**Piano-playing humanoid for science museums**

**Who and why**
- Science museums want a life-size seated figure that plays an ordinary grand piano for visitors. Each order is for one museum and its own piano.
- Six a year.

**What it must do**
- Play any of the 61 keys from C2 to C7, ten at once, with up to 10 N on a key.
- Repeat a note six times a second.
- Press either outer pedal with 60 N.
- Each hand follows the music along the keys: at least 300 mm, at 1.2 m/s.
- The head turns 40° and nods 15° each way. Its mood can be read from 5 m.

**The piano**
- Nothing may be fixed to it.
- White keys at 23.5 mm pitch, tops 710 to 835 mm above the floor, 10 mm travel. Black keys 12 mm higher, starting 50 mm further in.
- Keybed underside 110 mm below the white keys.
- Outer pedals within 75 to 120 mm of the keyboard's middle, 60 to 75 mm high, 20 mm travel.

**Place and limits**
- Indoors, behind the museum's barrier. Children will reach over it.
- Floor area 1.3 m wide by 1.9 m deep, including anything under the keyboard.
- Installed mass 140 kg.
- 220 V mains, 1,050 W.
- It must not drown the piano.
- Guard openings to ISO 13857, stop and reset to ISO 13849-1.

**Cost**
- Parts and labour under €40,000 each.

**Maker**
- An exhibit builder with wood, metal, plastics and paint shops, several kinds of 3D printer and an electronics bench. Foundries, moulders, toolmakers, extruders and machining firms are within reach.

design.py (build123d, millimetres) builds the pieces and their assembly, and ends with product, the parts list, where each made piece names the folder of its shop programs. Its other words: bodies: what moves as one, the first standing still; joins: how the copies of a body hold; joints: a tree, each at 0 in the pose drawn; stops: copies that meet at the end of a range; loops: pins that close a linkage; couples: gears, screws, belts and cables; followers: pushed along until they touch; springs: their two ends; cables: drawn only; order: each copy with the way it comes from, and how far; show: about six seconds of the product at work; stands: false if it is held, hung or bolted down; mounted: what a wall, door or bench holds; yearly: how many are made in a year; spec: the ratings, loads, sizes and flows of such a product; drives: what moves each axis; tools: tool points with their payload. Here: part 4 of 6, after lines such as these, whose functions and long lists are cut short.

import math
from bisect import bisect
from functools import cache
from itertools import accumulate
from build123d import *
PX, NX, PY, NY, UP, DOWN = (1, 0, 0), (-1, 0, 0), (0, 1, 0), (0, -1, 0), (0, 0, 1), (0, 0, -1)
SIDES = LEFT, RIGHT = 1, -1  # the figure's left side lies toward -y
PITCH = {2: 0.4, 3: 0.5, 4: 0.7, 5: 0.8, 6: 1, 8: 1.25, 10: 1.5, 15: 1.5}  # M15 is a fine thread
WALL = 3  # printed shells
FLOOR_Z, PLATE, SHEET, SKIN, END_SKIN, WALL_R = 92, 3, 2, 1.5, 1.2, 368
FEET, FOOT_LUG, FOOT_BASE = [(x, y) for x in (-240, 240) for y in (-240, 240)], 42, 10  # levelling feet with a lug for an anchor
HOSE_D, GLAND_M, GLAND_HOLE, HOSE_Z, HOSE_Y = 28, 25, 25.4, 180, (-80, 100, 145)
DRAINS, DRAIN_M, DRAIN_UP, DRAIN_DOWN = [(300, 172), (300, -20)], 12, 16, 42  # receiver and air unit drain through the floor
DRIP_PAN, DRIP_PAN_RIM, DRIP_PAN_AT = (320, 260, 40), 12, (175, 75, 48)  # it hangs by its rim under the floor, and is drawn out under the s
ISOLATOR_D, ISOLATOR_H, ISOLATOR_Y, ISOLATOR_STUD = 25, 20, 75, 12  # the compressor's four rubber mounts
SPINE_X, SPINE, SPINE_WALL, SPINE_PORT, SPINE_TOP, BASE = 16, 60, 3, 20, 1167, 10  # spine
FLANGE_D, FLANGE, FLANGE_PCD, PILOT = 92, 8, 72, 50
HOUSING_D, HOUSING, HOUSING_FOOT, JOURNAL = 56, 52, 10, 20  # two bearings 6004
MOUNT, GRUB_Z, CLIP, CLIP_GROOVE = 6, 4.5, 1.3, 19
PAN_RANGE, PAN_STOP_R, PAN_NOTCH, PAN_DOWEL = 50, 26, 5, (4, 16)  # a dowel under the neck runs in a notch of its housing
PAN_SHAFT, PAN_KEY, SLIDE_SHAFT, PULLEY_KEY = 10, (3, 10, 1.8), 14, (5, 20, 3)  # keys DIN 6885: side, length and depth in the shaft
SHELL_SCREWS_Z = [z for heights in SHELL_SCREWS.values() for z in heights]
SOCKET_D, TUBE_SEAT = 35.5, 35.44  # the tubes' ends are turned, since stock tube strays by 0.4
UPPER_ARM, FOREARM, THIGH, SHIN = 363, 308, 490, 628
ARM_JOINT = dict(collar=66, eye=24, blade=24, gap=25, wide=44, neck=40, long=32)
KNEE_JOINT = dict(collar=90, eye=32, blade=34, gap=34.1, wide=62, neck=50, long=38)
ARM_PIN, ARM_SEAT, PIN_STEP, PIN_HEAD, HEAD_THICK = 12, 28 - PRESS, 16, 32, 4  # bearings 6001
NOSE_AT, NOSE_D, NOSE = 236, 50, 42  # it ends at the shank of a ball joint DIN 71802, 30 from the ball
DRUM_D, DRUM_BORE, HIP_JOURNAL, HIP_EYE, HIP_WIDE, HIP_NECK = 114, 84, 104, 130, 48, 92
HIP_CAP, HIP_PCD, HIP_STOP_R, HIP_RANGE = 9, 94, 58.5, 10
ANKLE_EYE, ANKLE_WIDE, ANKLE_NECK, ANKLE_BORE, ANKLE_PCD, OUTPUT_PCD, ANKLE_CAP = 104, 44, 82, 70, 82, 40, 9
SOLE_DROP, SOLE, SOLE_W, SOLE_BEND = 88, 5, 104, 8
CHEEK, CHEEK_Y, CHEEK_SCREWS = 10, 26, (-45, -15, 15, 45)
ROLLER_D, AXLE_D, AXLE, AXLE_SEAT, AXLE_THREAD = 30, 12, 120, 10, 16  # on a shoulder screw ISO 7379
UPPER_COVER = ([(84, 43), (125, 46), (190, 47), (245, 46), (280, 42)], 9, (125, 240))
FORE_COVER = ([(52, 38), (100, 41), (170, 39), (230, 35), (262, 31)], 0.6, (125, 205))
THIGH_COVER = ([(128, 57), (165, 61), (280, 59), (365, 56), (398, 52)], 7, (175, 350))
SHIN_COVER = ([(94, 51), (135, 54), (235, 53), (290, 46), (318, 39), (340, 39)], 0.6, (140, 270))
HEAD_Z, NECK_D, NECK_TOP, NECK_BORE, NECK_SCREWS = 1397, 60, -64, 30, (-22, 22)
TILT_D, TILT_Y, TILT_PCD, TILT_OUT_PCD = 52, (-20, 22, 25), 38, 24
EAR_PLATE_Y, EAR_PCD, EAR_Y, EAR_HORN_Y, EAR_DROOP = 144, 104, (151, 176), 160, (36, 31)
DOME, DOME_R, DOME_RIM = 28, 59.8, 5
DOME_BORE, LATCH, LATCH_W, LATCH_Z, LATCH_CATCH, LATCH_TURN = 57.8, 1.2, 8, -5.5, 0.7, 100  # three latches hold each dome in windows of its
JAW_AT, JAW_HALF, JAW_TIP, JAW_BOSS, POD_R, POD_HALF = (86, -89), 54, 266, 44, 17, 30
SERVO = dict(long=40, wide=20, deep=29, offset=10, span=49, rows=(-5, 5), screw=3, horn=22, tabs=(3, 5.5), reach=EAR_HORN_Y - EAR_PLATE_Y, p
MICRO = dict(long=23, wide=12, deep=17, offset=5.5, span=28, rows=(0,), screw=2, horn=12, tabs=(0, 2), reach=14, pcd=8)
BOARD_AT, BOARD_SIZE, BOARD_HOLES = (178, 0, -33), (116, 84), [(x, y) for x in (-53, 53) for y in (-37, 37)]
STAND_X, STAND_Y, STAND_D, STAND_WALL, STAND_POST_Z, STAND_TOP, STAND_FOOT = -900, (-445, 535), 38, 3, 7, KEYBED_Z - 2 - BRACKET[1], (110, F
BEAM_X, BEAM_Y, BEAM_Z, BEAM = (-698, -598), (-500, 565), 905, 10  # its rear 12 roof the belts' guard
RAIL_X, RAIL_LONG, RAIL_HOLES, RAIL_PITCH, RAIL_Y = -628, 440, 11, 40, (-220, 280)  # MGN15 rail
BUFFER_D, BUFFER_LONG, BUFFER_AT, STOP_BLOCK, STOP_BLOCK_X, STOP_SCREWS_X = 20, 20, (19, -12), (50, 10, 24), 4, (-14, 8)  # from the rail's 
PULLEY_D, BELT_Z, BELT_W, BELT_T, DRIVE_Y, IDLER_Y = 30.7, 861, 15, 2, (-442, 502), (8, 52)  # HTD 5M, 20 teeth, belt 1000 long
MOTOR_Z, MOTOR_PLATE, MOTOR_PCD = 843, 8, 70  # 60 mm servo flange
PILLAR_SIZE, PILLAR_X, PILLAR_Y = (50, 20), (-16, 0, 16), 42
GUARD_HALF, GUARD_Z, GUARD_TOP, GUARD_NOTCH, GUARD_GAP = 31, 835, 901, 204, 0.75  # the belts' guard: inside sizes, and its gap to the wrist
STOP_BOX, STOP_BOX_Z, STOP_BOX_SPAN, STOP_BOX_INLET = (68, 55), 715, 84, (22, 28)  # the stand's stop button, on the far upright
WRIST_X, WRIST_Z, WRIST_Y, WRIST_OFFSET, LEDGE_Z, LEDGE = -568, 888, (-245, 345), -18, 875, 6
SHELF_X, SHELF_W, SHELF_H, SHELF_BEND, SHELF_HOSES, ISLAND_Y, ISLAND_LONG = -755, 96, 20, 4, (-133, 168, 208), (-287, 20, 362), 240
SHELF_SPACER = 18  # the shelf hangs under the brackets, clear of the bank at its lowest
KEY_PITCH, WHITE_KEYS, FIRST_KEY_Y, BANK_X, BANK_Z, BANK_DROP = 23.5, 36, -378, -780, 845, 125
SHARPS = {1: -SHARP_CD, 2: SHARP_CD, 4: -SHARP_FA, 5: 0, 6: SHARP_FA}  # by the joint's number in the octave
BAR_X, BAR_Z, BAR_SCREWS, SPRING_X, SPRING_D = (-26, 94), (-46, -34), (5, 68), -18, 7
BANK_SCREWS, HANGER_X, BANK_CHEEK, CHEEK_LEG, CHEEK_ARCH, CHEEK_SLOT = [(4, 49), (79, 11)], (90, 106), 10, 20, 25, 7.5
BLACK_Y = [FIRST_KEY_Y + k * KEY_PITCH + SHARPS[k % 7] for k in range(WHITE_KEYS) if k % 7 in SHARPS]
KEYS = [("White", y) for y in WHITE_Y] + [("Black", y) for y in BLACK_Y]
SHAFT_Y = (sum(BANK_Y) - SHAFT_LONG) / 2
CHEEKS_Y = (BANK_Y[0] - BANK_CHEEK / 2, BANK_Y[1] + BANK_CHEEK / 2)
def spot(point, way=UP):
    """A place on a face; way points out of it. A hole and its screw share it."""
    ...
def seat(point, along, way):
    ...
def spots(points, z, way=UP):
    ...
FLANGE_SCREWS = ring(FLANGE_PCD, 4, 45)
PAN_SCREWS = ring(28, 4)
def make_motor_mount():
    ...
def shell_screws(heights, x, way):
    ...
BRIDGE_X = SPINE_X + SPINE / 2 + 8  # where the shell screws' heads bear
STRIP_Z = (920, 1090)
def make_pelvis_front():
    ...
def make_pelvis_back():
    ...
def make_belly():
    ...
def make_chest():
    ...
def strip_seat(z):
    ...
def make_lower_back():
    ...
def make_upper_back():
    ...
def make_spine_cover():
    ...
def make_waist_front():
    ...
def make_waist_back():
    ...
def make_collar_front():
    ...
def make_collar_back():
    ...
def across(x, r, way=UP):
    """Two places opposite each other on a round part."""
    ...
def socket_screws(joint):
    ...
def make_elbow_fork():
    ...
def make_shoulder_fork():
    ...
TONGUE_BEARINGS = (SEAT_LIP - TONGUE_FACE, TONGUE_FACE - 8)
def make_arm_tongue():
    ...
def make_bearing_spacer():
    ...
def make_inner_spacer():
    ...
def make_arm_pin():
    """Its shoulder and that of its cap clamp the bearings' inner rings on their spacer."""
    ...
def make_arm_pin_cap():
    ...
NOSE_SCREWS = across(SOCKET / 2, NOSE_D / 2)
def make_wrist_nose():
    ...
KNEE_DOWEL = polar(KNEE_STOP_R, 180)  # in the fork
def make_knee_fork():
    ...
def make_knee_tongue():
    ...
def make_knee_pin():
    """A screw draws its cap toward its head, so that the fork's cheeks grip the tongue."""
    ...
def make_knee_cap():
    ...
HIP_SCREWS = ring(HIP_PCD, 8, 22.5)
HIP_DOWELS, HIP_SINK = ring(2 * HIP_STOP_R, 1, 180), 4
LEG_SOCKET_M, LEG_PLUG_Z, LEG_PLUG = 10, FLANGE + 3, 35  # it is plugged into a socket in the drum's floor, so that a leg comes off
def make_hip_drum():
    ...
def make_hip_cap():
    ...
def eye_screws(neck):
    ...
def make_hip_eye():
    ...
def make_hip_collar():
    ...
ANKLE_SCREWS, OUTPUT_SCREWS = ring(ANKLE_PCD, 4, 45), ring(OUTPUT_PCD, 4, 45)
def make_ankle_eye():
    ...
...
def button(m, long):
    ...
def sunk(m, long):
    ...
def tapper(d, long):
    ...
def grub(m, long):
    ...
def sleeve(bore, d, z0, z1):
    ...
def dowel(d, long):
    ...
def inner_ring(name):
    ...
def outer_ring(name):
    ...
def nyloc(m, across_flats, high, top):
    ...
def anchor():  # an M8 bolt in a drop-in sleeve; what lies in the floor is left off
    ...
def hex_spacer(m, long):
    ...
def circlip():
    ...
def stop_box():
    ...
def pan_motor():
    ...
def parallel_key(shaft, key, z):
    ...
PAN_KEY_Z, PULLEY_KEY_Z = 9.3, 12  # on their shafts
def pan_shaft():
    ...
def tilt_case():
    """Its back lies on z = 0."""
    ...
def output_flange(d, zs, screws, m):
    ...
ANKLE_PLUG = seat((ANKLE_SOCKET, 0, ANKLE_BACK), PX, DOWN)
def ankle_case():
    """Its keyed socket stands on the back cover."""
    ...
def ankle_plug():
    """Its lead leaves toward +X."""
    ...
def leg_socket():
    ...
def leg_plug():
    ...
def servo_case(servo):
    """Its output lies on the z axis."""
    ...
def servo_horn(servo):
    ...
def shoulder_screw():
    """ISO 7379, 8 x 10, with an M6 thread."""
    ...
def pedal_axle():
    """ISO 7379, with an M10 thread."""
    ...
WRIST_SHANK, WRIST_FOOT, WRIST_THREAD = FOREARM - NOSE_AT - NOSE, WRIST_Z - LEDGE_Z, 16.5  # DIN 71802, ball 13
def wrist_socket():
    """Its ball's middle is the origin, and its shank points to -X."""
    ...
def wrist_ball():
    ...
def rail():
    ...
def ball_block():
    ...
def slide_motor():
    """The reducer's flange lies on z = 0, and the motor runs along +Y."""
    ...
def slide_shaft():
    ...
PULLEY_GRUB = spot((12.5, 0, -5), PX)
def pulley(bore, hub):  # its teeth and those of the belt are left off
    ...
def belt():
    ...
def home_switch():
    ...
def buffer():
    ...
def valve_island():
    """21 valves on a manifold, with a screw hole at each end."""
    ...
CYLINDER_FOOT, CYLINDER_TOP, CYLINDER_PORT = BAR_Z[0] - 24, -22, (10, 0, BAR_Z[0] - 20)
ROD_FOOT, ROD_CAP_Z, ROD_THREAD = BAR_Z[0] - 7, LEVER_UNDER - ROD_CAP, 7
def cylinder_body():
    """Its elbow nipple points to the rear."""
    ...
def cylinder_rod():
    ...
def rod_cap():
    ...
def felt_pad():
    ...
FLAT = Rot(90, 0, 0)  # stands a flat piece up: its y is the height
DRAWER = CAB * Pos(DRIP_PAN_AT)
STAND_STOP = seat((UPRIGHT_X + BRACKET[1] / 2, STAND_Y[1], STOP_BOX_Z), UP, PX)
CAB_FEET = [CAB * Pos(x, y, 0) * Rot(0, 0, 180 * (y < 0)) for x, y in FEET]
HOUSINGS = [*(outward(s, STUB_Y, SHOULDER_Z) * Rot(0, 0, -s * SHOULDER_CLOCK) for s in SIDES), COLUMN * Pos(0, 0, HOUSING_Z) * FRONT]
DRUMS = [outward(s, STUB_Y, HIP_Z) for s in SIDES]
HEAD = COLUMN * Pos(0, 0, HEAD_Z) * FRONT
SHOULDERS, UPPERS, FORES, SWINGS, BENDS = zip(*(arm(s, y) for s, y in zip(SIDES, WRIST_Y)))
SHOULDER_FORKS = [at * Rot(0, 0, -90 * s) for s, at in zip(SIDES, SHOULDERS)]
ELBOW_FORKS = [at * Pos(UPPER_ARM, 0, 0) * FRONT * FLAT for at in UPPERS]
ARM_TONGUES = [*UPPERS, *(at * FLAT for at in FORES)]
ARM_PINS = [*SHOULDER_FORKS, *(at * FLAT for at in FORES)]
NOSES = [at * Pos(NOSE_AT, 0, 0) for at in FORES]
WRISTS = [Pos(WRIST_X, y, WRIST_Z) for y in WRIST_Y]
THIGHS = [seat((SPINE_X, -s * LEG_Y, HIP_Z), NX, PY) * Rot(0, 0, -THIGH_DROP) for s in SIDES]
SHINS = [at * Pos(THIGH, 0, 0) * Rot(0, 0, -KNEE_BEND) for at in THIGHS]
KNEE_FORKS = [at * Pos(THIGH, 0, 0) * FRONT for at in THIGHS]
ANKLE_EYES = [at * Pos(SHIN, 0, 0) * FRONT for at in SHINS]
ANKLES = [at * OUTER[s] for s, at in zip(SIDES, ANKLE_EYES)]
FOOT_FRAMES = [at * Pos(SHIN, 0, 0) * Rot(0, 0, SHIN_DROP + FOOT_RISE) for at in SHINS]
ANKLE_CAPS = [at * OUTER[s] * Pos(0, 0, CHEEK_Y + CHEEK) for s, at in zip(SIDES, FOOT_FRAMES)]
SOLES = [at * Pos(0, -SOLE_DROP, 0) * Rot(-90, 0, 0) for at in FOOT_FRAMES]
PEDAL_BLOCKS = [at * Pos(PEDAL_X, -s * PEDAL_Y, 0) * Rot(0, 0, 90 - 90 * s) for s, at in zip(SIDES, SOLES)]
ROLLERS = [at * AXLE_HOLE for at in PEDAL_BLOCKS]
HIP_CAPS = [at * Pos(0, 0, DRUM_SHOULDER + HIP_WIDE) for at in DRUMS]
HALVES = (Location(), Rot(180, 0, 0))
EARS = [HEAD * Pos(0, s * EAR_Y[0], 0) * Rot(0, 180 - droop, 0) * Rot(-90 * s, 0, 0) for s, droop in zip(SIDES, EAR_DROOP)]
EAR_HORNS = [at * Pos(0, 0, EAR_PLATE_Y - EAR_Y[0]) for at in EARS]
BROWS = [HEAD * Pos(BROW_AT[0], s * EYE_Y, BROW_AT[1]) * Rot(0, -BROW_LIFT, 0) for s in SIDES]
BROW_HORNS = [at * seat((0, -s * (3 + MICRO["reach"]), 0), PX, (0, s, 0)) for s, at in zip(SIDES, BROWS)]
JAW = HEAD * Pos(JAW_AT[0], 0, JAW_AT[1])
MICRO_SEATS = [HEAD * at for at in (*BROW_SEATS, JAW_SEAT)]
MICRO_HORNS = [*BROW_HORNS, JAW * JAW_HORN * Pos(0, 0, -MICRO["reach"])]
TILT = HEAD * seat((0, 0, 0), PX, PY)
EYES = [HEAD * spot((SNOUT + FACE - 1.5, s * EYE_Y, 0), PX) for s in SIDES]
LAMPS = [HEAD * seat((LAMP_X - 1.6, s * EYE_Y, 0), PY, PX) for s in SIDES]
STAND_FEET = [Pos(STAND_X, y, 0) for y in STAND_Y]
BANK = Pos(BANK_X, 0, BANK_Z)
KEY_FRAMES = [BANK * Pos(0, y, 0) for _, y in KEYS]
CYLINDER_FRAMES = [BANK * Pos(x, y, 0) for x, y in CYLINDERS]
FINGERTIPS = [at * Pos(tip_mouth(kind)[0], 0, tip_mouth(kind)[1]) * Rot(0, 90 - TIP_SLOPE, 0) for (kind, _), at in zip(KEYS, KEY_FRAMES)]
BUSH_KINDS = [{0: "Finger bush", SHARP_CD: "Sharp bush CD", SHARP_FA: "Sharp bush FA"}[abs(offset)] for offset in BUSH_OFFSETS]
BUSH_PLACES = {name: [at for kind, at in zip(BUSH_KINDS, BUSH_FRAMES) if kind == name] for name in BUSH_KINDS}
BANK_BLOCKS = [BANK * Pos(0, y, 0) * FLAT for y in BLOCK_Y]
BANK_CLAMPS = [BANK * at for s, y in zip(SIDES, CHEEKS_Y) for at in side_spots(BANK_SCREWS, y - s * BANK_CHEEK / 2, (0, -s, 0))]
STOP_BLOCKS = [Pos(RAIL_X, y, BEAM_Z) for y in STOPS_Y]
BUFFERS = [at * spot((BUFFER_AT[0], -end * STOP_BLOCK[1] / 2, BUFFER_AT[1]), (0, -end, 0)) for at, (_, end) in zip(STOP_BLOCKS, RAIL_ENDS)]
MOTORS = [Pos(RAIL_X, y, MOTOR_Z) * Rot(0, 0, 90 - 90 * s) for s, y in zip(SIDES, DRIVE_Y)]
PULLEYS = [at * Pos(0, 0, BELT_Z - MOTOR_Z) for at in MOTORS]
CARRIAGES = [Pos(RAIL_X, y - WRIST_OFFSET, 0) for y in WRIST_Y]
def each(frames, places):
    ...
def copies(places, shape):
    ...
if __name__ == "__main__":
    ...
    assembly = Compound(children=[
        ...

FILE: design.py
        *copies(each(HOUSINGS[:2], spots(FLANGE_SCREWS, HOUSING_FOOT)), sunk(5, 20)),  # Housing screw
        *copies(each(HOUSINGS[2:], spots(FLANGE_SCREWS, HOUSING_FOOT)), sunk(5, 22)),  # Neck housing screw
        *copies(each(HOUSINGS, [Pos(0, 0, HOUSING_FOOT), Pos(0, 0, HOUSING - 12)]), outer_ring("6004")),  # Journal bearing outer
        *copies(each(HOUSINGS, [Pos(0, 0, HOUSING_FOOT), Pos(0, 0, HOUSING - 12)]), inner_ring("6004")),  # Journal bearing inner
        *copies(each(HOUSINGS, [Pos(0, 0, HOUSING_FOOT - 1.25)]), circlip()),  # Circlip
        (PAN := HOUSINGS[2] * Pos(0, 0, -MOUNT)) * make_motor_mount(),  # Motor mount-1
        PAN * Pos(0, 0, -3) * pan_motor(),  # Pan motor-1
        PAN * Pos(0, 0, -3) * pan_shaft(),  # Pan motor shaft-1
        PAN * Pos(0, 0, -3) * parallel_key(PAN_SHAFT, PAN_KEY, PAN_KEY_Z),  # Pan key-1
        *copies(each([PAN], spots(PAN_SCREWS, 2)), sunk(3, 12)),  # Pan motor screw
        make_waist_front(),  # Waist front-1
        make_waist_back(),  # Waist back-1
        make_pelvis_front(),  # Pelvis front-1
        make_pelvis_back(),  # Pelvis back-1
        make_belly(),  # Belly-1
        make_chest(),  # Chest-1
        make_lower_back(),  # Lower back-1
        make_upper_back(),  # Upper back-1
        *copies(shell_screws(SHELL_SCREWS_Z, SPINE_X - SPINE / 2, PX), sleeve(5, 6, -8, 0)),  # Shell insert
        *copies(shell_screws(SHELL_SCREWS_Z, BRIDGE_X, PX), cap_screw(5, 75)),  # Shell screw
        make_spine_cover(),  # Spine cover-1
        *copies([spot((strip_seat(z) + 4, 0, z), PX) for z in STRIP_Z], tapper(2.9, 13)),  # Spine cover screw
        make_collar_front(),  # Collar front-1
        make_collar_back(),  # Collar back-1

        HEAD * make_neck(),  # Neck-1
        HEAD * NECK_GRUB * Pos(0, 0, -0.01) * grub(4, 5),  # Neck set screw-1
        HEAD * NECK_DOWEL * Pos(0, 0, -NECK_DOWEL_IN) * dowel(*PAN_DOWEL),  # Neck dowel-1
        HEAD * make_tilt_bracket(),  # Tilt bracket-1
        *copies(each([HEAD], spots([(x, 0) for x in NECK_SCREWS], NECK_TOP + 8)), cap_screw(5, 16)),  # Bracket screw
        TILT * Pos(0, 0, TILT_Y[0]) * tilt_case(),  # Tilt actuator-1
        TILT * output_flange(34, (TILT_Y[1] - 8, TILT_Y[2]), tuple(TILT_OUTPUT_SCREWS), 3),  # Tilt output-1
        *copies(each([HEAD], side_spots(TILT_SCREWS, TILT_BACK, NY)), sunk(3, 12)),  # Tilt case screw
        *copies(each([HEAD], side_spots(TILT_OUTPUT_SCREWS, TILT_Y[2] + 8, PY)), cap_screw(3, 16)),  # Tilt output screw
        TILT * Pos(0, 0, CHEEK_IDLE[1]) * outer_ring("608"),  # Tilt bearing outer-1
        TILT * Pos(0, 0, CHEEK_IDLE[1]) * inner_ring("608"),  # Tilt bearing inner-1
        *copies([HEAD * spot((0, CHEEK_IDLE[1], 0), NY), JAW * spot((0, 0.5 - JAW_INNER - 10, 0), NY)], shoulder_screw()),  # Pivot screw
        JAW * spot((0, 0.5 - JAW_INNER, 0), NY) * sleeve(6, 7, -8, 0),  # Jaw insert-1
        HEAD * make_head_base(),  # Head base-1
        HEAD * make_head_lid(),  # Head lid-1
        HEAD * make_face_plate(),  # Face plate-1
        *copies(each([HEAD], FACE_SCREWS), tapper(2.9, 9.5)),  # Face screw
        *copies(EYES, make_eye_lens()),  # Eye lens
        *copies(each(EYES, [Pos(0, 0, 3)]), make_pupil()),  # Pupil
        *copies(LAMPS, make_eye_board()),  # Eye board
        HEAD * Pos(BOARD_AT) * make_head_board(),  # Head board-1
        *copies(each([HEAD], [at * Pos(0, 0, 1.6) for at in LAMP_SPOTS + BOARD_SPOTS]), tapper(2.9, 6.5)),  # Board screw
        *copies(each([HEAD], EAR_SEATS), make_ear_plate()),  # Ear plate
        *copies(each(each([HEAD], EAR_SEATS), spots(EAR_SCREWS, PLATE)), tapper(2.9, 13)),  # Ear plate screw
        *copies(each([HEAD], EAR_SEATS), servo_case(SERVO)),  # Ear servo
        *copies(each(each([HEAD], EAR_SEATS), spots(servo_screws(SERVO), SERVO["tabs"][1])), button(3, 6)),  # Ear servo screw
        *copies(EAR_HORNS, servo_horn(SERVO)),  # Ear horn
        EARS[0] * make_left_ear(),  # Left ear-1
        EARS[1] * make_right_ear(),  # Right ear-1

        *copies(each(EAR_HORNS, spots(horn_screws(SERVO), SERVO["reach"] + WALL)), button(3, 6)),  # Ear screw
        *copies([at * Pos(0, 0, EAR_Y[1] - EAR_Y[0] - DOME_RIM) * Rot(0, 0, s * LATCH_TURN) for s, at in zip(SIDES, EARS)], make_ear_dome()),  # Ear dome
        *copies(MICRO_SEATS, servo_case(MICRO)),  # Micro servo
        *copies(each(MICRO_SEATS, spots(servo_screws(MICRO), 2)), tapper(2.2, 6.5)),  # Micro servo screw
        *copies(MICRO_HORNS, servo_horn(MICRO)),  # Micro horn
        *copies(BROWS, make_brow_lever()),  # Brow lever
        *copies(each(BROW_HORNS, spots(horn_screws(MICRO), MICRO["reach"] + 6)), cap_screw(2, 10)),  # Lever screw
        *copies(BROWS, make_brow()),  # Brow
        *copies(each(BROWS, BROW_SPOTS), tapper(2.2, 6.5)),  # Brow screw
        JAW * make_jaw(),  # Jaw-1
        *copies(each([JAW * JAW_HORN], spots(horn_screws(MICRO), JAW_HALF - JAW_INNER - 1)), cap_screw(2, 12)),  # Jaw screw

        *copies(SHOULDER_FORKS, make_shoulder_fork()),  # Shoulder fork
        *copies(ARM_TONGUES, make_arm_tongue()),  # Arm tongue
        *copies(each(ARM_TONGUES, [Pos(0, 0, z) for z in TONGUE_BEARINGS]), outer_ring("6001")),  # Arm bearing outer
        *copies(each(ARM_TONGUES, [Pos(0, 0, z) for z in TONGUE_BEARINGS]), inner_ring("6001")),  # Arm bearing inner
        *copies(each(ARM_TONGUES, [Pos(0, 0, TONGUE_BEARINGS[0] + 8)]), make_bearing_spacer()),  # Bearing spacer
        *copies(each(ARM_TONGUES, [Pos(0, 0, TONGUE_BEARINGS[0] + 8)]), make_inner_spacer()),  # Inner spacer
        *copies(ARM_PINS, make_arm_pin()),  # Arm pin
        *copies(ARM_PINS, make_arm_pin_cap()),  # Arm pin cap
        *copies(each(ARM_PINS, [Pos(0, 0, ARM_JOINT["wide"] / 2 + HEAD_THICK)]), sunk(6, 20)),  # Arm pin screw
        *copies(UPPERS, make_upper_arm_tube()),  # Upper arm tube
        *copies(ELBOW_FORKS, make_elbow_fork()),  # Elbow fork
        *copies(FORES, make_forearm_tube()),  # Forearm tube
        *copies(NOSES, make_wrist_nose()),  # Wrist nose
        *copies(each(ARM_TONGUES + ELBOW_FORKS, socket_screws(ARM_JOINT)), sunk(5, 20)),  # Arm socket screw
        *copies(each(NOSES, NOSE_SCREWS), sunk(5, 12)),  # Nose screw
        *copies(each(NOSES, [spot((NOSE + 12, 0, 0), PX)]), grub(8, 25)),  # Wrist stud
        *copies(each(FORES, [Pos(FOREARM, 0, 0)]), wrist_socket()),  # Wrist socket
        *copies(WRISTS, wrist_ball()),  # Wrist ball
        *copies(each(WRISTS, [spot((0, 0, -WRIST_FOOT - LEDGE), DOWN)]), nyloc(8, 13, 6.8, 9.2)),  # Wrist nut
        *copies(each(UPPERS, HALVES), make_upper_arm_cover()),  # Upper arm cover
        *copies(each(FORES, [FLAT]), make_forearm_cover()),  # Forearm cover
        *copies(each(FORES, [FLAT]), make_forearm_cover_mirrored()),  # Forearm cover mirrored

        *copies(DRUMS, make_hip_drum()),  # Hip drum
        *copies(each(DRUMS, spots(FLANGE_SCREWS, FLANGE)), cap_screw(5, 16)),  # Drum screw
        *copies(THIGHS, make_hip_eye()),  # Hip eye
        *copies(HIP_CAPS, make_hip_cap()),  # Hip cap
        *copies(each(HIP_CAPS, spots(HIP_SCREWS, HIP_CAP - HIP_SINK)), cap_screw(5, 16)),  # Hip screw
        *copies(each(HIP_CAPS, spots(HIP_DOWELS, -4)), dowel(4, 12)),  # Hip dowel
        *copies(each(THIGHS, [Pos(HIP_NECK, 0, 0)]), make_hip_collar()),  # Hip collar
        *copies(each(THIGHS, [Pos(HIP_NECK + 10, 0, TUBE_SEAT / 2 + 10)]), grub(5, 10)),  # Hip collar screw
        *copies(THIGHS, make_thigh_tube()),  # Thigh tube
        *copies(KNEE_FORKS, make_knee_fork()),  # Knee fork
        *copies(SHINS, make_knee_tongue()),  # Knee tongue
        *copies(KNEE_FORKS, make_knee_pin()),  # Knee pin
        *copies(KNEE_FORKS, make_knee_cap()),  # Knee cap
        *copies(each(KNEE_FORKS, [Pos(0, 0, KNEE_JOINT["wide"] / 2 + HEAD_THICK)]), sunk(8, 25)),  # Knee screw
        *copies(each(KNEE_FORKS, spots([KNEE_DOWEL], KNEE_JOINT["wide"] / 2 - 20)), dowel(6, 20)),  # Knee dowel
        *copies(each(KNEE_FORKS + SHINS, socket_screws(KNEE_JOINT)), sunk(5, 35)),  # Knee socket screw
        *copies(SHINS, make_shin_tube()),  # Shin tube
        *copies(ANKLE_EYES, make_ankle_eye()),  # Ankle eye
        *copies(each(THIGHS, eye_screws(HIP_NECK)) + each(ANKLE_EYES, eye_screws(ANKLE_NECK)), sunk(5, 16)),  # Eye screw
        *copies(ANKLES, ankle_case()),  # Ankle actuator
        *copies(each(ANKLES, [ANKLE_PLUG]), ankle_plug()),  # Ankle plug
        *copies(DRUMS, leg_socket()),  # Leg socket
        *copies(each(DRUMS, [Pos(0, 0, LEG_PLUG_Z)]), leg_plug()),  # Leg plug
        *copies(each(ANKLES, spots(ANKLE_SCREWS, -ANKLE_WIDE / 2 - 5, DOWN)), cap_screw(4, 12)),  # Ankle case screw
        *copies(each(ANKLE_CAPS, [Pos(0, 0, -CHEEK_Y - CHEEK)]), output_flange(52, (ANKLE_WIDE / 2 - 10, CHEEK_Y), tuple(OUTPUT_SCREWS), 4)),  # Ankle output
        *copies([at * Pos(0, 0, -s * (CHEEK_Y + CHEEK / 2) - CHEEK / 2) for s, at in zip(SIDES, FOOT_FRAMES)], make_foot_cheek()),  # Foot cheek
        *copies(ANKLE_CAPS, make_ankle_cap()),  # Ankle cap
        *copies(each(ANKLE_CAPS, spots(OUTPUT_SCREWS, ANKLE_CAP)), sunk(4, 25)),  # Ankle screw
        *copies(SOLES, make_sole()),  # Sole
        *copies([at * place for at, cheek, pedal in zip(SOLES, SOLE_SCREWS, PEDAL_SCREWS) for place in spots(cheek, 0, DOWN) + spots(pedal, SOLE)], sunk(5, 16)),  # Sole screw
        *copies(PEDAL_BLOCKS, make_pedal_block()),  # Pedal block
        *copies(each(ROLLERS, [Pos(0, 0, AXLE - AXLE_SEAT)]), pedal_axle()),  # Pedal axle
        *copies(each(ROLLERS, [Pos(0, 0, 0.5)]), make_pedal_roller()),  # Pedal roller
        *copies(each(each(THIGHS, [Rot(-90, 0, 0)]), HALVES), make_thigh_cover()),  # Thigh cover
        *copies(each(each(SHINS, [Rot(-90, 0, 0)]), HALVES), make_shin_cover()),  # Shin cover
        *copies([at * place for frames, (_, _, xs), way in ((UPPERS, UPPER_COVER, UP), (FORES, FORE_COVER, PY), (THIGHS, THIGH_COVER, PY), (SHINS, SHIN_COVER, PY))
                 for at in frames for x in xs for place in across(x, COVER_SEAT, way)], button(4, 10)),  # Cover screw

        *copies(STAND_FEET, make_stand_foot()),  # Stand foot
        *copies(each(STAND_FEET, spots(JACKS, 12)), grub(8, 12)),  # Jack screw
        *copies(each(CAB_FEET, [Pos(0, FOOT_LUG, FOOT_BASE)]) + each(STAND_FEET, spots(ANCHORS, FOOT_BASE)), anchor()),  # Floor anchor
        *copies([Pos(STAND_X, y, STAND_POST_Z) for y in STAND_Y], make_stand_post()),  # Stand post
        *copies([Pos(0, y, 0) for y in STAND_Y], make_stand_bracket()),  # Stand bracket
        STAND_STOP * stop_box(),  # Stop box-1
        *copies(each([Pos(0, STAND_Y[1], 0)], [at * Pos(0, 0, PLATE) for at in STOP_BOX_HOLES]), button(4, 8)),  # Stop box screw
        make_beam(),  # Beam-1
        *copies(spots(BEAM_SCREWS + IDLERS, BEAM_TOP), sunk(6, 20)),  # Beam screw
        *copies([Pos(RAIL_X, y, BEAM_Z) for y in RAIL_Y], rail()),  # Rail
        *copies(spots(RAIL_SCREWS, BEAM_Z - 5.5, DOWN), cap_screw(3, 12)),  # Rail screw
        *copies(each(CARRIAGES, [Pos(0, 0, BEAM_Z)]), ball_block()),  # Ball block
        *copies(STOP_BLOCKS, make_stop_block()),  # Stop block
        *copies(spots(STOP_SCREWS, BEAM_TOP), sunk(5, 20)),  # Stop block screw
        *copies(BUFFERS, buffer()),  # Buffer
        *copies([Pos(x, y, BEAM_Z) for x, y in SENSORS], home_switch()),  # Home switch
        *copies(spots(SENSOR_SCREWS, BEAM_Z - SENSOR_W, DOWN), cap_screw(3, 16)),  # Home switch screw
        *copies(each(MOTORS, [Pos(0, -PILLAR_Y, MOTOR_PLATE)]), make_motor_pillar()),  # Motor pillar
        *copies(MOTORS, make_motor_plate()),  # Motor plate
        *copies(spots(PILLAR_SCREWS, BEAM_TOP), sleeve(5.3, 15, 0, 2)),  # Pillar washer
        *copies(spots(PILLAR_SCREWS, BEAM_TOP + 2), cap_screw(5, 75)),  # Pillar screw
        *copies(MOTORS, slide_motor()),  # Slide motor
        *copies(MOTORS, slide_shaft()),  # Slide motor shaft
        *copies(each(MOTORS, spots(MOTOR_SCREWS, MOTOR_PLATE)), sunk(4, 16)),  # Motor screw
        *copies(MOTORS, parallel_key(SLIDE_SHAFT, PULLEY_KEY, PULLEY_KEY_Z)),  # Pulley key
        *copies(PULLEYS, pulley(SLIDE_SHAFT, True)),  # Drive pulley
        *copies(each(PULLEYS, [PULLEY_GRUB * Pos(0, 0, 0.5)]), grub(4, 6)),  # Pulley screw
        *copies([Pos(x, y, 0) for x, y in IDLERS], make_idler_stud()),  # Idler stud
        *copies([Pos(x, y, BELT_Z) for x, y in IDLERS], sleeve(IDLER_D, 14, IDLER_FOOT - BELT_Z, IDLER_TOP - BELT_Z)),  # Idler hub
        *copies([Pos(x, y, BELT_Z) for x, y in IDLERS], pulley(14.06, False)),  # Idler wheel
        Pos(0, 0, IDLER_FOOT - PLATE) * make_idler_strap(),  # Idler strap-1
        *copies(spots(IDLERS, IDLER_FOOT - PLATE, DOWN), sleeve(5.3, 15, 0, 2)),  # Idler washer
        *copies(spots(IDLERS, IDLER_FOOT - PLATE - 2, DOWN), button(5, 12)),  # Idler screw
        *copies([Pos(RAIL_X, (a + b) / 2, BELT_Z) for a, b in zip(DRIVE_Y, IDLER_Y)], belt()),  # Belt
        *copies(CARRIAGES, make_carriage()),  # Carriage
        *copies(each(CARRIAGES, spots(BLOCK_SCREWS, CARRIAGE_Z, DOWN)), sunk(3, 12)),  # Carriage screw
        *copies(each(CARRIAGES, [seat((PULLEY_D / 2 - CLAMP, 0, 0), PY, PX)]), make_belt_clamp()),  # Belt clamp
        *copies(each(CARRIAGES, CLAMP_SCREWS), button(3, 16)),  # Clamp screw
        *copies(spots(GUARD_SCREWS, BEAM_Z), hex_spacer(4, BEAM_Z - GUARD_Z)),  # Guard spacer
        make_belt_guard(),  # Belt guard-1
        *copies([Pos(RAIL_X, y, 0) * FLAT for y in (GUARD_Y[0], GUARD_Y[1] + SHEET)], make_guard_end()),  # Guard end
        seat((BEAM_X[1], 0, 0), PY, PX) * make_guard_strip(),  # Guard strip-1
        *copies(spots(GUARD_SCREWS, GUARD_Z - SHEET, DOWN) + each(STRIP_SCREWS, [Pos(0, 0, SHEET)]), button(4, 10)),  # Guard screw
        Pos(0, 0, SHELF_Z) * make_valve_shelf(),  # Valve shelf-1
        *copies(spots(SHELF_FIXINGS, STAND_TOP), hex_spacer(5, SHELF_SPACER)),  # Shelf spacer
        *copies(spots(SHELF_FIXINGS, SHELF_Z, DOWN), cap_screw(5, 12)),  # Shelf screw
        *copies([Pos(SHELF_X, y, SHELF_Z + PLATE) for y in ISLAND_Y], valve_island()),  # Valve island
        *copies(spots(ISLAND_SCREWS, SHELF_Z + PLATE + 4), cap_screw(4, 10)),  # Island screw

        BANK * make_cylinder_bar(),  # Cylinder bar-1
        *copies(BANK_BLOCKS, make_bank_block()),  # Bank block
        *copies(each([BANK], spots(BAR_FIXINGS, BAR_Z[0], DOWN) + BANK_RAIL_HOLES), cap_screw(5, 20)),  # Bar screw
        BANK * make_bank_rail(),  # Bank rail-1
        *copies(spots(HANGER_SCREWS, BEAM_TOP), sunk(5, 20)),  # Hanger screw
        BANK * seat((0, SHAFT_Y, 0), NX, PY) * make_finger_shaft(),  # Finger shaft-1
        *copies(each(BANK_BLOCKS, [KEEPER_HOLE]), button(4, 40)),  # Keeper screw
        BANK * make_bank_tie(),  # Bank tie-1
        *copies(each([BANK], TIE_SCREWS), button(4, 10)),  # Tie screw
        *copies([BANK * Pos(0, y, 0) * FLAT for y in CHEEKS_Y], make_bank_cheek()),  # Bank cheek
        *copies(BANK_CLAMPS, sleeve(6.4, 18, 0, 1.6)),  # Cheek washer
        *copies(each(BANK_CLAMPS, [Pos(0, 0, 1.6)]), button(6, 25)),  # Cheek screw
        *copies(each(KEY_FRAMES[:WHITE_KEYS], [FLAT]), make_white_lever()),  # White lever
        *copies(each(KEY_FRAMES[WHITE_KEYS:], [FLAT]), make_black_lever()),  # Black lever
        *copies(BUSH_PLACES["Finger bush"], make_finger_bush()),  # Finger bush
        *copies(BUSH_PLACES["Sharp bush CD"], make_sharp_bush_cd()),  # Sharp bush CD
        *copies(BUSH_PLACES["Sharp bush FA"], make_sharp_bush_fa()),  # Sharp bush FA
        *copies(FINGERTIPS, make_fingertip()),  # Fingertip
        *copies(each(FINGERTIPS, [FELT_SEAT]), felt_pad()),  # Felt pad
        *copies(each(KEY_FRAMES, [Pos(SPRING_X, 0, BAR_Z[0])]), make_finger_spring()),  # Finger spring
        BANK * make_spring_strip(),  # Spring strip-1
        *copies(each([BANK], spots(SPRING_SCREWS, BAR_Z[0] - PLATE, DOWN)), button(4, 16)),  # Spring strip screw
        *copies(CYLINDER_FRAMES, cylinder_body()),  # Cylinder
        *copies(CYLINDER_FRAMES, cylinder_rod()),  # Cylinder rod
        *copies(each(CYLINDER_FRAMES, [Pos(0, 0, ROD_CAP_Z)]), rod_cap()),  # Rod cap
    ])


# The product

def n(name, first=1, last=None):
    return [f"{name}-{k}" for k in range(first, (last or first) + 1)]


def nth(k, *names, **several):
    """The copies of side or set k (from 0): one of each name, and so many of each of the others."""
    return [f"{name}-{k + 1}" for name in names] + [c for name, count in several.items() for c in n(name.replace("_", " "), k * count + 1, (k + 1) * count)]


def point(frame, local=(0, 0, 0)):
    return [round(v, 3) for v in (frame * Pos(local)).position]


def heading(frame, local=UP):
    return [round(v, 5) for v in (frame * Pos(local)).position - frame.position]


def put(names, way=UP, travel=60, frame=Location()):
    return {"put": [names] if isinstance(names, str) else names, "from": heading(frame, way), "travel": travel}


def pair(names, way, frame, travel=40):
    """Two things that go in from opposite sides."""
    return [put(name, tuple(s * v for v in way), travel, frame) for s, name in zip(SIDES, names)]


def group(name, first, *steps):
    return {"group": name, "steps": [{"put": [first] if isinstance(first, str) else first}, *steps]}


def female(m, places, depth, pitch=None):
    return [{"male": False, "d": m, "pitch": pitch or PITCH.get(m, 1.5), "from": point(at), "to": point(at, (0, 0, -depth))} for at in places]


def male(m, start, end, pitch=None):
    return [{"male": True, "d": m, "pitch": pitch or PITCH.get(m, 1.5), "from": start, "to": end}]


def made(material, finish, *names):
    return {name: {"folder": name.lower().replace(" ", "_"), "material": material, "finish": finish} for name in names}


def bought(what, grams, finish, **more):
    return {"bought": what, "grams": grams, "finish": finish, **more}


ALU, STEEL, CREAM, BRIGHT, BLACK = "aluminium 6061-T6", "mild steel S235", "#d9d6c8 paint", "polished aluminium", "black plastic"
PAN_MOTOR = "DC gear motor 36 mm, planetary 139:1, 24 V 20 W, with keyed shaft, absolute encoder and CAN driver"
TILT_DRIVE = "strain wave actuator 52 mm, 24 V, 50:1, 5 N m, with spring-applied brake, encoders and driver"
ANKLE_DRIVE = "strain wave actuator 70 mm, 24 V, 50:1, 12 N m, with encoders, driver and M8 socket"
SLIDE_DRIVE = "AC servo motor 220 V 200 W, 17-bit encoder, with right-angle planetary reducer 3:1, keyed shaft"
EAR_SERVO, MICRO_SERVO = "hobby servo 6 V, stall 2 N m, 180 degrees, metal gears", "micro servo 6 V, stall 0.4 N m, metal gears"
GUIDE, IDLER, WRIST = "linear guide MGN15H, rail 440", "idler pulley 5M, 20 teeth, with ball bearings", "angle ball joint DIN 71802, ball 13, M8, with retaining clip"
CYLINDER = "pneumatic pin cylinder, bore 10, stroke 15, spring return, M15x1.5, with elbow nipple"
SCREWS = {  # Screws without a lock nut go into metal with medium threadlocker, all but those of door, covers, guard and bank cheeks.
    "Door screw": "ISO7380 M4x25", "Deck stud": "STUD M4x20", "Deck nut": "ISO10511 M4", "Unit screw": "ISO4762 M4x8", "Earth stud": "STUD M4x10", "Earth nut": "ISO4032 M4", "Clinch nut": "CLINCH M4",
    "Cable gland": "GLAND M12", "Cord gland": "GLAND M16", "Fan screw": "ISO4762 M4x30", "Mount nut": "ISO7040 M6", "Foot nut": "ISO4035 M10", "Spine bolt": "ISO4762 M10x25",
    "Housing screw": "ISO10642 M5x20", "Neck housing screw": "ISO10642 M5x22", "Pan motor screw": "ISO10642 M3x12", "Shell insert": "INSERT M5x8", "Shell screw": "ISO4762 M5x75",
    "Spine cover screw": "TAPPING 2.9x13", "Neck set screw": "ISO4026 M4x5", "Neck dowel": "ISO2338 4x16", "Bracket screw": "ISO4762 M5x16", "Tilt case screw": "ISO10642 M3x12", "Tilt output screw": "ISO4762 M3x16",
    "Jaw insert": "INSERT M6x8", "Face screw": "TAPPING 2.9x9.5", "Board screw": "TAPPING 2.9x6.5", "Ear plate screw": "TAPPING 2.9x13", "Ear servo screw": "ISO7380 M3x6",
    "Ear screw": "ISO7380 M3x6", "Micro servo screw": "TAPPING 2.2x6.5", "Lever screw": "ISO4762 M2x10", "Brow screw": "TAPPING 2.2x6.5", "Jaw screw": "ISO4762 M2x12",
    "Arm pin screw": "ISO10642 M6x20", "Arm socket screw": "ISO10642 M5x20", "Nose screw": "ISO10642 M5x12", "Wrist stud": "ISO4026 M8x25", "Wrist nut": "ISO7040 M8", "Drum screw": "ISO4762 M5x16",
    "Hip screw": "ISO4762 M5x16", "Hip dowel": "ISO2338 4x12", "Hip collar screw": "ISO4026 M5x10", "Knee screw": "ISO10642 M8x25", "Knee dowel": "ISO2338 6x20", "Eye screw": "ISO10642 M5x16",
    "Knee socket screw": "ISO10642 M5x35", "Ankle case screw": "ISO4762 M4x12", "Ankle screw": "ISO10642 M4x25", "Sole screw": "ISO10642 M5x16", "Cover screw": "ISO7380 M4x10",
    "Jack screw": "ISO4026 M8x12", "Beam screw": "ISO10642 M6x20", "Rail screw": "ISO4762 M3x12", "Stop block screw": "ISO10642 M5x20", "Home switch screw": "ISO4762 M3x16", "Pillar screw": "ISO4762 M5x75",
    "Motor screw": "ISO10642 M4x16", "Pulley screw": "ISO4026 M4x6", "Idler screw": "ISO7380 M5x12", "Carriage screw": "ISO10642 M3x12", "Clamp screw": "ISO7380 M3x16", "Guard screw": "ISO7380 M4x10",
    "Shelf screw": "ISO4762 M5x12", "Island screw": "ISO4762 M4x10", "Bar screw": "ISO4762 M5x20", "Hanger screw": "ISO10642 M5x20", "Cheek screw": "ISO7380 M6x25",
    "Keeper screw": "ISO7380 M4x40", "Tie screw": "ISO7380 M4x10", "Spring strip screw": "ISO7380 M4x16", "Stop box screw": "ISO7380 M4x8",
    **{f"{name} bearing {part}": f"BEARING {size}" for name, size in (("Journal", 6004), ("Arm", 6001), ("Tilt", 608)) for part in ("inner", "outer")}}

pieces = {
    **made(ALU, CREAM, "Foot pad", "Front pad", "Post", "Seat plate", "Rear bar", "Rim"),
    **made("aluminium 5052-H32", CREAM, "Floor", "Skirt", "Deck", "End wall", "Button wall", "Front panel", "Back panel", "Pan runner", "Door"),
    **made("acrylic", "#08080a plastic", "Top", "Pupil"),
    **made("acrylic", "#3050ff plastic", "Eye lens"),
    **made("stainless steel 304", "stainless steel", "Label plate", "Stand foot", "Stand post", "Stand bracket", "Arm pin", "Arm pin cap", "Knee pin", "Knee cap", "Idler stud", "Idler strap", "Inner spacer"),
    **made(STEEL, "black paint", "Spine base", "Spine", "Stub", "Flange"),
    **made("PA12", "white paint", "Pelvis front", "Pelvis back", "Belly", "Chest", "Lower back", "Upper back", "Spine cover", "Head base", "Head lid", "Face plate", "Left ear", "Right ear",
           "Ear dome", "Brow", "Brow lever", "Jaw", "Upper arm cover", "Forearm cover", "Forearm cover mirrored", "Thigh cover", "Shin cover"),
    **made("PA12", "black paint", "Waist front", "Waist back", "Collar front", "Collar back"),
    **made(ALU, BRIGHT, "Shoulder fork", "Arm tongue", "Elbow fork", "Wrist nose", "Hip drum", "Hip eye", "Hip cap", "Hip collar", "Knee fork", "Knee tongue", "Shin tube", "Ankle eye", "Ankle cap", "Foot cheek"),
    **made(ALU, "black paint", "Neck", "Bearing housing", "Tilt bracket", "Upper arm tube", "Forearm tube", "Thigh tube", "Carriage", "Pedal block"),
    **made(ALU, "aluminium", "Motor mount", "Bearing spacer", "Ear plate", "Beam", "Motor pillar", "Motor plate", "Belt clamp", "Stop block", "Cylinder bar", "Bank rail", "Spring strip",
           "White lever", "Black lever"),
    **made(ALU, "white paint", "Bank block", "Bank cheek", "Bank tie"),
    **made("aluminium 5052-H32", "aluminium", "Sole", "Valve shelf"),
    **made("aluminium 5052-H32", "black paint", "Belt guard", "Guard end", "Guard strip"),
    **made("acetal (POM)", BLACK, "Pedal roller"),
    **made("rubber NBR", "#ecd9a0 plastic", "Fingertip"),
    **made("acetal (POM)", "#f0ead8 plastic", "Finger bush", "Sharp bush CD", "Sharp bush FA"),
    **made("hardened shaft steel", "steel", "Finger shaft"),
    **made("stainless steel 304", "stainless steel", "Finger spring"),
    **made("FR4", "green plastic", "Head board", "Eye board"),
    **{name: {"bought": size} for name, size in SCREWS.items()},
    "Levelling foot": bought("levelling foot M10, 50 mm, with anchor lug", 260, "zinc steel", threads=male(10, [0, 0, 22], [0, 0, FLOOR_Z + 10])),
    "Floor anchor": bought("floor anchor: hexagon bolt M8 in a drop-in sleeve", 10, "zinc steel"),
    "LED tape": bought("LED tape, blue, 24 V 14 W, self-adhesive", 90, "#1020ff plastic"),
    "Compressor": bought("quiet oil-free air compressor 220 V 280 W, 60 L/min, with thermal cut-out, pressure switch and check valve", 7200, "dark grey paint"),
    "Rubber mount": bought("anti-vibration mount 25x20, rubber between two M6 studs", 24, "black rubber", material="rubber",
                           threads=male(6, [0, 0, 0], [0, 0, -ISOLATOR_STUD]) + male(6, [0, 0, ISOLATOR_H], [0, 0, ISOLATOR_H + ISOLATOR_STUD])),
    "Receiver": bought("air receiver 8 L, 10 bar, with safety valve and automatic drain, piped", 3600, "blue paint"),
    "Air unit": bought("filter regulator 0.4 MPa with piped automatic drain, pressure switch and 24 V dump valve", 700, "light grey plastic"),
    "Drain outlet": bought("bulkhead push-in fitting M12x1.5 for 6 mm tube, with exhaust diffuser", 14, "light grey plastic", threads=male(DRAIN_M, [0, 0, 0], [0, 0, -12])),
    "Drip pan": bought("drip tray with rim 320 x 260 x 40, 2.5 L, polypropylene", 220, "white plastic", material="PP"),
    "Supply": bought("power supply 220 V to 24 V 14.6 A, fused", 800, "aluminium"),
    "Controller": bought("fanless motion computer 24 V 20 W with CAN and digital inputs", 1100, BLACK),
    "Servo drive": bought("AC servo drive 220 V 200 W, CAN, two 24 V sensor inputs for home and limit, torque limit, dynamic brake, two-channel safe torque off", 800, "dark grey plastic"),
    "DIN rail": bought("DIN rail 35 x 7.5", 110, "zinc steel"),
    "Breaker": bought("circuit breaker C10 with 30 mA residual-current trip (RCBO), DIN clip", 200, "light grey plastic"),
    "Filter": bought("mains filter 250 V 10 A, DIN clip", 160, "light grey plastic"),
    "Safety relay": bought("two-channel safety relay 24 V, three safety contacts, monitored manual reset and feedback loop, DIN clip", 180, "yellow plastic"),
    "Contactor": bought("contactor 9 A AC-3, 25 A resistive, three poles and a mirror contact, coil 24 V, DIN clip", 330, "dark grey plastic"),
    "Bus distributor": bought("distributor 24 V 16 A with five fused bus sockets and CAN hub, DIN clip", 150, "light grey plastic"),
    "Terminals": bought("terminal blocks with fuse holders and earth terminals, DIN clip", 120, "light grey plastic"),
    "Earth lock washer": bought("serrated lock washer DIN 6798 A 4.3", 0.2, "zinc steel"),
    "Earth lug": bought("ring terminal lug M4, 1.5 mm2", 1, "copper"),
    "Door spacer": bought("spacer sleeve 8 x 4.3 x 16", 1.5, "aluminium"),
    "Fan": bought("fan 120 mm, 24 V 3 W", 160, BLACK),
    "Main switch": bought("rotary isolator switch 250 V 16 A, 22 mm fixing with locating lug", 90, BLACK, threads=male(22, [0, 0, 0], [0, 0, -12])),
    "Stop button": bought("emergency stop button 22 mm with locating lug, two break contacts", 70, "red plastic", threads=male(22, [0, 0, 0], [0, 0, -12])),
    "Reset switch": bought("key switch 22 mm with locating lug, spring return, one make contact", 60, BLACK, threads=male(22, [0, 0, 0], [0, 0, -12])),
    **{name: bought("enclosure for one 22 mm button, notched hole, with wall lugs and cable gland", 110, "dark grey plastic", threads=female(22, [spot((0, 0, STOP_BOX[1]))], 8))
       for name in ("Stop box", "Reset box")},

    "Panel nut": bought("lock nut M22x1.5", 4, BLACK, threads=female(22, [spot((0, 0, 5))], 5)),
    "Hose gland": bought("conduit gland M25x1.5 for 28 mm hose", 22, "light grey plastic", threads=male(GLAND_M, [0, 0, 0], [0, 0, -12])),
    "Gland nut": bought("lock nut M25x1.5", 4, "light grey plastic", threads=female(GLAND_M, [spot((0, 0, 5))], 5)),
    **{name: bought(f"lock nut M{m}x1.5", 1.5, "light grey plastic", threads=female(m, [spot((0, 0, 5))], 5)) for name, m in (("Cable gland nut", 12), ("Cord gland nut", 16), ("Drain nut", DRAIN_M))},
    "Grommet": bought("rubber grommet for a 20 mm hole in 3 mm", 1.5, "black rubber", material="rubber"),
    "Blind grommet": bought("blind rubber grommet for a 22 mm hole in 3 mm", 2.5, "black rubber", material="rubber"),
    "Pan key": bought("parallel key DIN 6885 B 3x3x10", 0.7, "steel"),
    "Pulley key": bought("parallel key DIN 6885 B 5x5x20", 3.9, "steel"),
    "Circlip": bought("external circlip DIN 471 20x1.2, a spring clip", 1.3, "blackened steel", material="spring steel"),
    "Pan motor": bought(PAN_MOTOR, 430, "steel", threads=female(3, spots(PAN_SCREWS, 0), 8)),
    "Pan motor shaft": bought(PAN_MOTOR, 12, "steel"),
    "Tilt actuator": bought(TILT_DRIVE, 350, "black paint", threads=female(3, spots(TILT_SCREWS, 0, DOWN), 8)),
    "Tilt output": bought(TILT_DRIVE, 60, "steel", threads=female(3, spots(TILT_OUTPUT_SCREWS, TILT_Y[2]), 9)),
    "Pivot screw": bought("shoulder screw ISO 7379 8x10, M6", 11, "blackened steel", threads=male(6, [0, 0, -10], [0, 0, -21])),
    "Ear servo": bought(EAR_SERVO, 56, BLACK),
    "Ear horn": bought(EAR_SERVO, 5, "aluminium", threads=female(3, spots(horn_screws(SERVO), SERVO["reach"]), 4)),
    "Micro servo": bought(MICRO_SERVO, 13, BLACK),
    "Micro horn": bought(MICRO_SERVO, 2, "aluminium", threads=female(2, spots(horn_screws(MICRO), MICRO["reach"]), 4)),
    "Wrist socket": bought(WRIST, 36, "zinc steel", threads=female(8, [spot((-WRIST_SHANK, 0, 0), NX)], 14)),
    "Wrist ball": bought(WRIST, 19, "zinc steel", threads=male(8, [0, 0, -WRIST_FOOT - 3], [0, 0, -WRIST_FOOT - WRIST_THREAD])),
    "Ankle actuator": bought(ANKLE_DRIVE, 620, "dark grey paint", threads=male(8, point(ANKLE_PLUG), point(ANKLE_PLUG, (0, 0, 7)), 1)),
    "Ankle plug": bought("angled cable plug M8, four poles, keyed, 4 A", 9, BLACK, threads=female(8, [spot((0, 0, 0), DOWN)], 8, 1)),
    "Leg socket": bought("panel socket M8, four poles, keyed, 4 A, in an M10 body", 9, "zinc steel",
                         threads=male(LEG_SOCKET_M, [0, 0, FLANGE], [0, 0, -2]) + male(8, [0, 0, LEG_PLUG_Z], [0, 0, LEG_PLUG_Z + 7], 1)),
    "Leg plug": bought("straight cable plug M8, four poles, keyed, 4 A", 8, BLACK, threads=female(8, [spot((0, 0, 0), DOWN)], 8, 1)),
    "Pedal axle": bought("shoulder screw ISO 7379 12x120, M10", 130, "blackened steel", threads=male(10, [0, 0, -AXLE], [0, 0, -AXLE - AXLE_THREAD])),
    "Ankle output": bought(ANKLE_DRIVE, 130, "steel", threads=female(4, spots(OUTPUT_SCREWS, CHEEK_Y), 9)),
    "Rail": bought(GUIDE, 465, "steel"),
    "Ball block": bought(GUIDE, 92, "steel", threads=female(3, spots(BLOCK_SCREWS, -16, DOWN), 4)),
    "Buffer": bought("stop buffer 20x20, polyurethane rubber on an M6 stud, 5 J in 10 mm", 14, "black rubber", threads=male(6, [0, 0, 0], [0, 0, -STOP_BLOCK[1]])),
    **{name: bought("heavy washer DIN 7349 5.3", 2.4, "zinc steel") for name in ("Pillar washer", "Idler washer")},
    "Cheek washer": bought("large washer ISO 7093 6.4", 2.8, "zinc steel"),
    "Guard spacer": bought("hexagon spacer M4x70, male and female", 23, "zinc steel", threads=male(4, [0, 0, 0], [0, 0, 8]) + female(4, [spot((0, 0, GUARD_Z - BEAM_Z), DOWN)], 10)),
    "Shelf spacer": bought("hexagon spacer M5x18, male and female", 7, "zinc steel", threads=male(5, [0, 0, 0], [0, 0, 8]) + female(5, [spot((0, 0, -SHELF_SPACER), DOWN)], 10)),
    "Home switch": bought("inductive proximity switch 24 V, flush, range 3 mm, normally closed, 3 m lead", 12, BLACK),
    "Slide motor": bought(SLIDE_DRIVE, 1900, "black paint", threads=female(4, spots(MOTOR_SCREWS, 0), 10)),
    "Slide motor shaft": bought(SLIDE_DRIVE, 65, "steel"),
    "Drive pulley": bought("timing pulley HTD 5M, 20 teeth, bore 14 with keyway", 35, "aluminium", threads=female(4, [PULLEY_GRUB], 5.5)),
    "Idler hub": bought(IDLER, 14, "steel"),
    "Idler wheel": bought(IDLER, 28, "aluminium"),
    "Belt": bought("timing belt HTD 1000-5M-15", 55, "black rubber", material="rubber"),
    "Valve island": bought("valve island, 21 solenoid valves 3/2, 24 V 0.6 W each, CAN node", 1500, "aluminium"),
    "Cylinder": bought(CYLINDER, 30, "brass", threads=male(15, [0, 0, BAR_Z[0]], [0, 0, CYLINDER_TOP])),
    "Cylinder rod": bought(CYLINDER, 7, "stainless steel", threads=male(4, [0, 0, ROD_CAP_Z], [0, 0, ROD_CAP_Z + ROD_THREAD])),
    "Rod cap": bought("flat rod end cap M4, acetal", 1.3, "white plastic", material="acetal (POM)", threads=female(4, [spot((0, 0, 0), DOWN)], ROD_THREAD + 1)),
    "Felt pad": bought("domed felt bumper 10 x 5, hard wool felt", 0.12, "#ecd9a0 plastic", material="felt"),
}

NAMES = ("left", "right")
FINGER_COUNT = len(KEYS)
LEVERS = n("White lever", 1, WHITE_KEYS) + n("Black lever", 1, len(BLACK_Y))
BUSHES = [f"{kind}-{BUSH_KINDS[:k + 1].count(kind)}" for k, kind in enumerate(BUSH_KINDS)]
SPACERS = BUSHES[FINGER_COUNT:]
NOTES = [f"{'CDEFGAB'[k % 7]}{2 + k // 7}" for k in range(WHITE_KEYS)] + [f"{'CDEFGAB'[k % 7 - 1]}s{2 + k // 7}" for k in range(WHITE_KEYS) if k % 7 in SHARPS]

bodies = {
    "frame": ["Floor-1"],
    "neck": ["Neck-1", "Neck set screw-1", "Neck dowel-1", "Pan motor shaft-1", "Pan key-1", "Circlip-3", *n("Journal bearing inner", 5, 6), "Tilt bracket-1", *n("Bracket screw", 1, 2), "Tilt actuator-1", *n("Tilt case screw", 1, 4),
             "Tilt bearing inner-1", "Pivot screw-1"],
    "head": ["Head base-1", "Head lid-1", "Face plate-1", "Tilt output-1", *n("Tilt output screw", 1, 4), "Tilt bearing outer-1", "Pivot screw-2", "Jaw insert-1", *n("Face screw", 1, 2), *n("Eye lens", 1, 2),
             *n("Pupil", 1, 2), *n("Eye board", 1, 2), "Head board-1", *n("Board screw", 1, 8), *n("Ear plate", 1, 2), *n("Ear plate screw", 1, 8), *n("Ear servo", 1, 2), *n("Ear servo screw", 1, 8),
             *n("Micro servo", 1, 3), *n("Micro servo screw", 1, 6)],
    "jaw": ["Jaw-1", "Micro horn-3", *n("Jaw screw", 1, 2)],
    "bank": ["Cylinder bar-1", "Bank rail-1", *n("Bank block", 1, 4), *n("Bar screw", 1, 16), "Finger shaft-1", *n("Keeper screw", 1, 4), *n("Cheek washer", 1, 4), *n("Cheek screw", 1, 4), "Spring strip-1",
             *n("Spring strip screw", 1, len(SPRING_SCREWS)), *n("Cylinder", 1, FINGER_COUNT), *n("Finger spring", 1, FINGER_COUNT), *SPACERS, "Bank tie-1", *n("Tie screw", 1, 4)],
    "drip pan": ["Drip pan-1"]}
joints = [
    {"name": "neck pan", "type": "hinge", "on": "frame", "moves": "neck", "at": point(HOUSINGS[2], (0, 0, HOUSING / 2)), "axis": UP, "range": [-PAN_RANGE, PAN_RANGE]},  # the controller keeps within 45
    {"name": "neck tilt", "type": "hinge", "on": "neck", "moves": "head", "at": point(HEAD), "axis": NY, "range": [-20, 20]},
    {"name": "jaw", "type": "hinge", "on": "head", "moves": "jaw", "at": point(JAW), "axis": NY, "range": [-3, 12]},
    {"name": "drip pan", "type": "slide", "on": "frame", "moves": "drip pan", "at": point(DRAWER, (0, 0, 0)), "axis": PX, "range": [0, DRIP_PAN[0]], "comes_out": True},
    {"name": "bank height", "type": "slide", "on": "frame", "moves": "bank", "at": point(BANK_CLAMPS[0], (0, 0, -BANK_CHEEK / 2)), "axis": UP, "range": [-BANK_DROP, 0],
     "holds_by": ["Bank cheek-1", "Bank block-1"]}]
drives = [
    {"joint": "neck pan", "by": ["Pan motor-1", "Pan motor shaft-1"], "rated": 3, "peak": 6, "speed": 60},  # 0.032 N m x 139 at 68%
    {"joint": "neck tilt", "by": ["Tilt actuator-1", "Tilt output-1"], "rated": 5, "peak": 11, "speed": 60, "brake": True},
    {"joint": "jaw", "by": ["Micro servo-3", "Micro horn-3"], "rated": 0.13, "peak": 0.4, "speed": 300}]
stops = [*({"joint": "neck pan", "at": s * PAN_RANGE, "between": ["Neck dowel-1", "Bearing housing-3"]} for s in SIDES),
         {"joint": "drip pan", "at": 0, "between": ["Drip pan-1", "Pan runner-3"]},
         *({"joint": "bank height", "at": at, "between": ["Cheek screw-1", "Bank cheek-1"]} for at in (-BANK_DROP, 0))]
loops, couples, followers, springs = [], [], [], []


def hinge(name, on, moves, frame, axis=UP, **more):
    joints.append({"name": name, "type": "hinge", "on": on, "moves": moves, "at": point(frame), "axis": heading(frame, axis), **more})
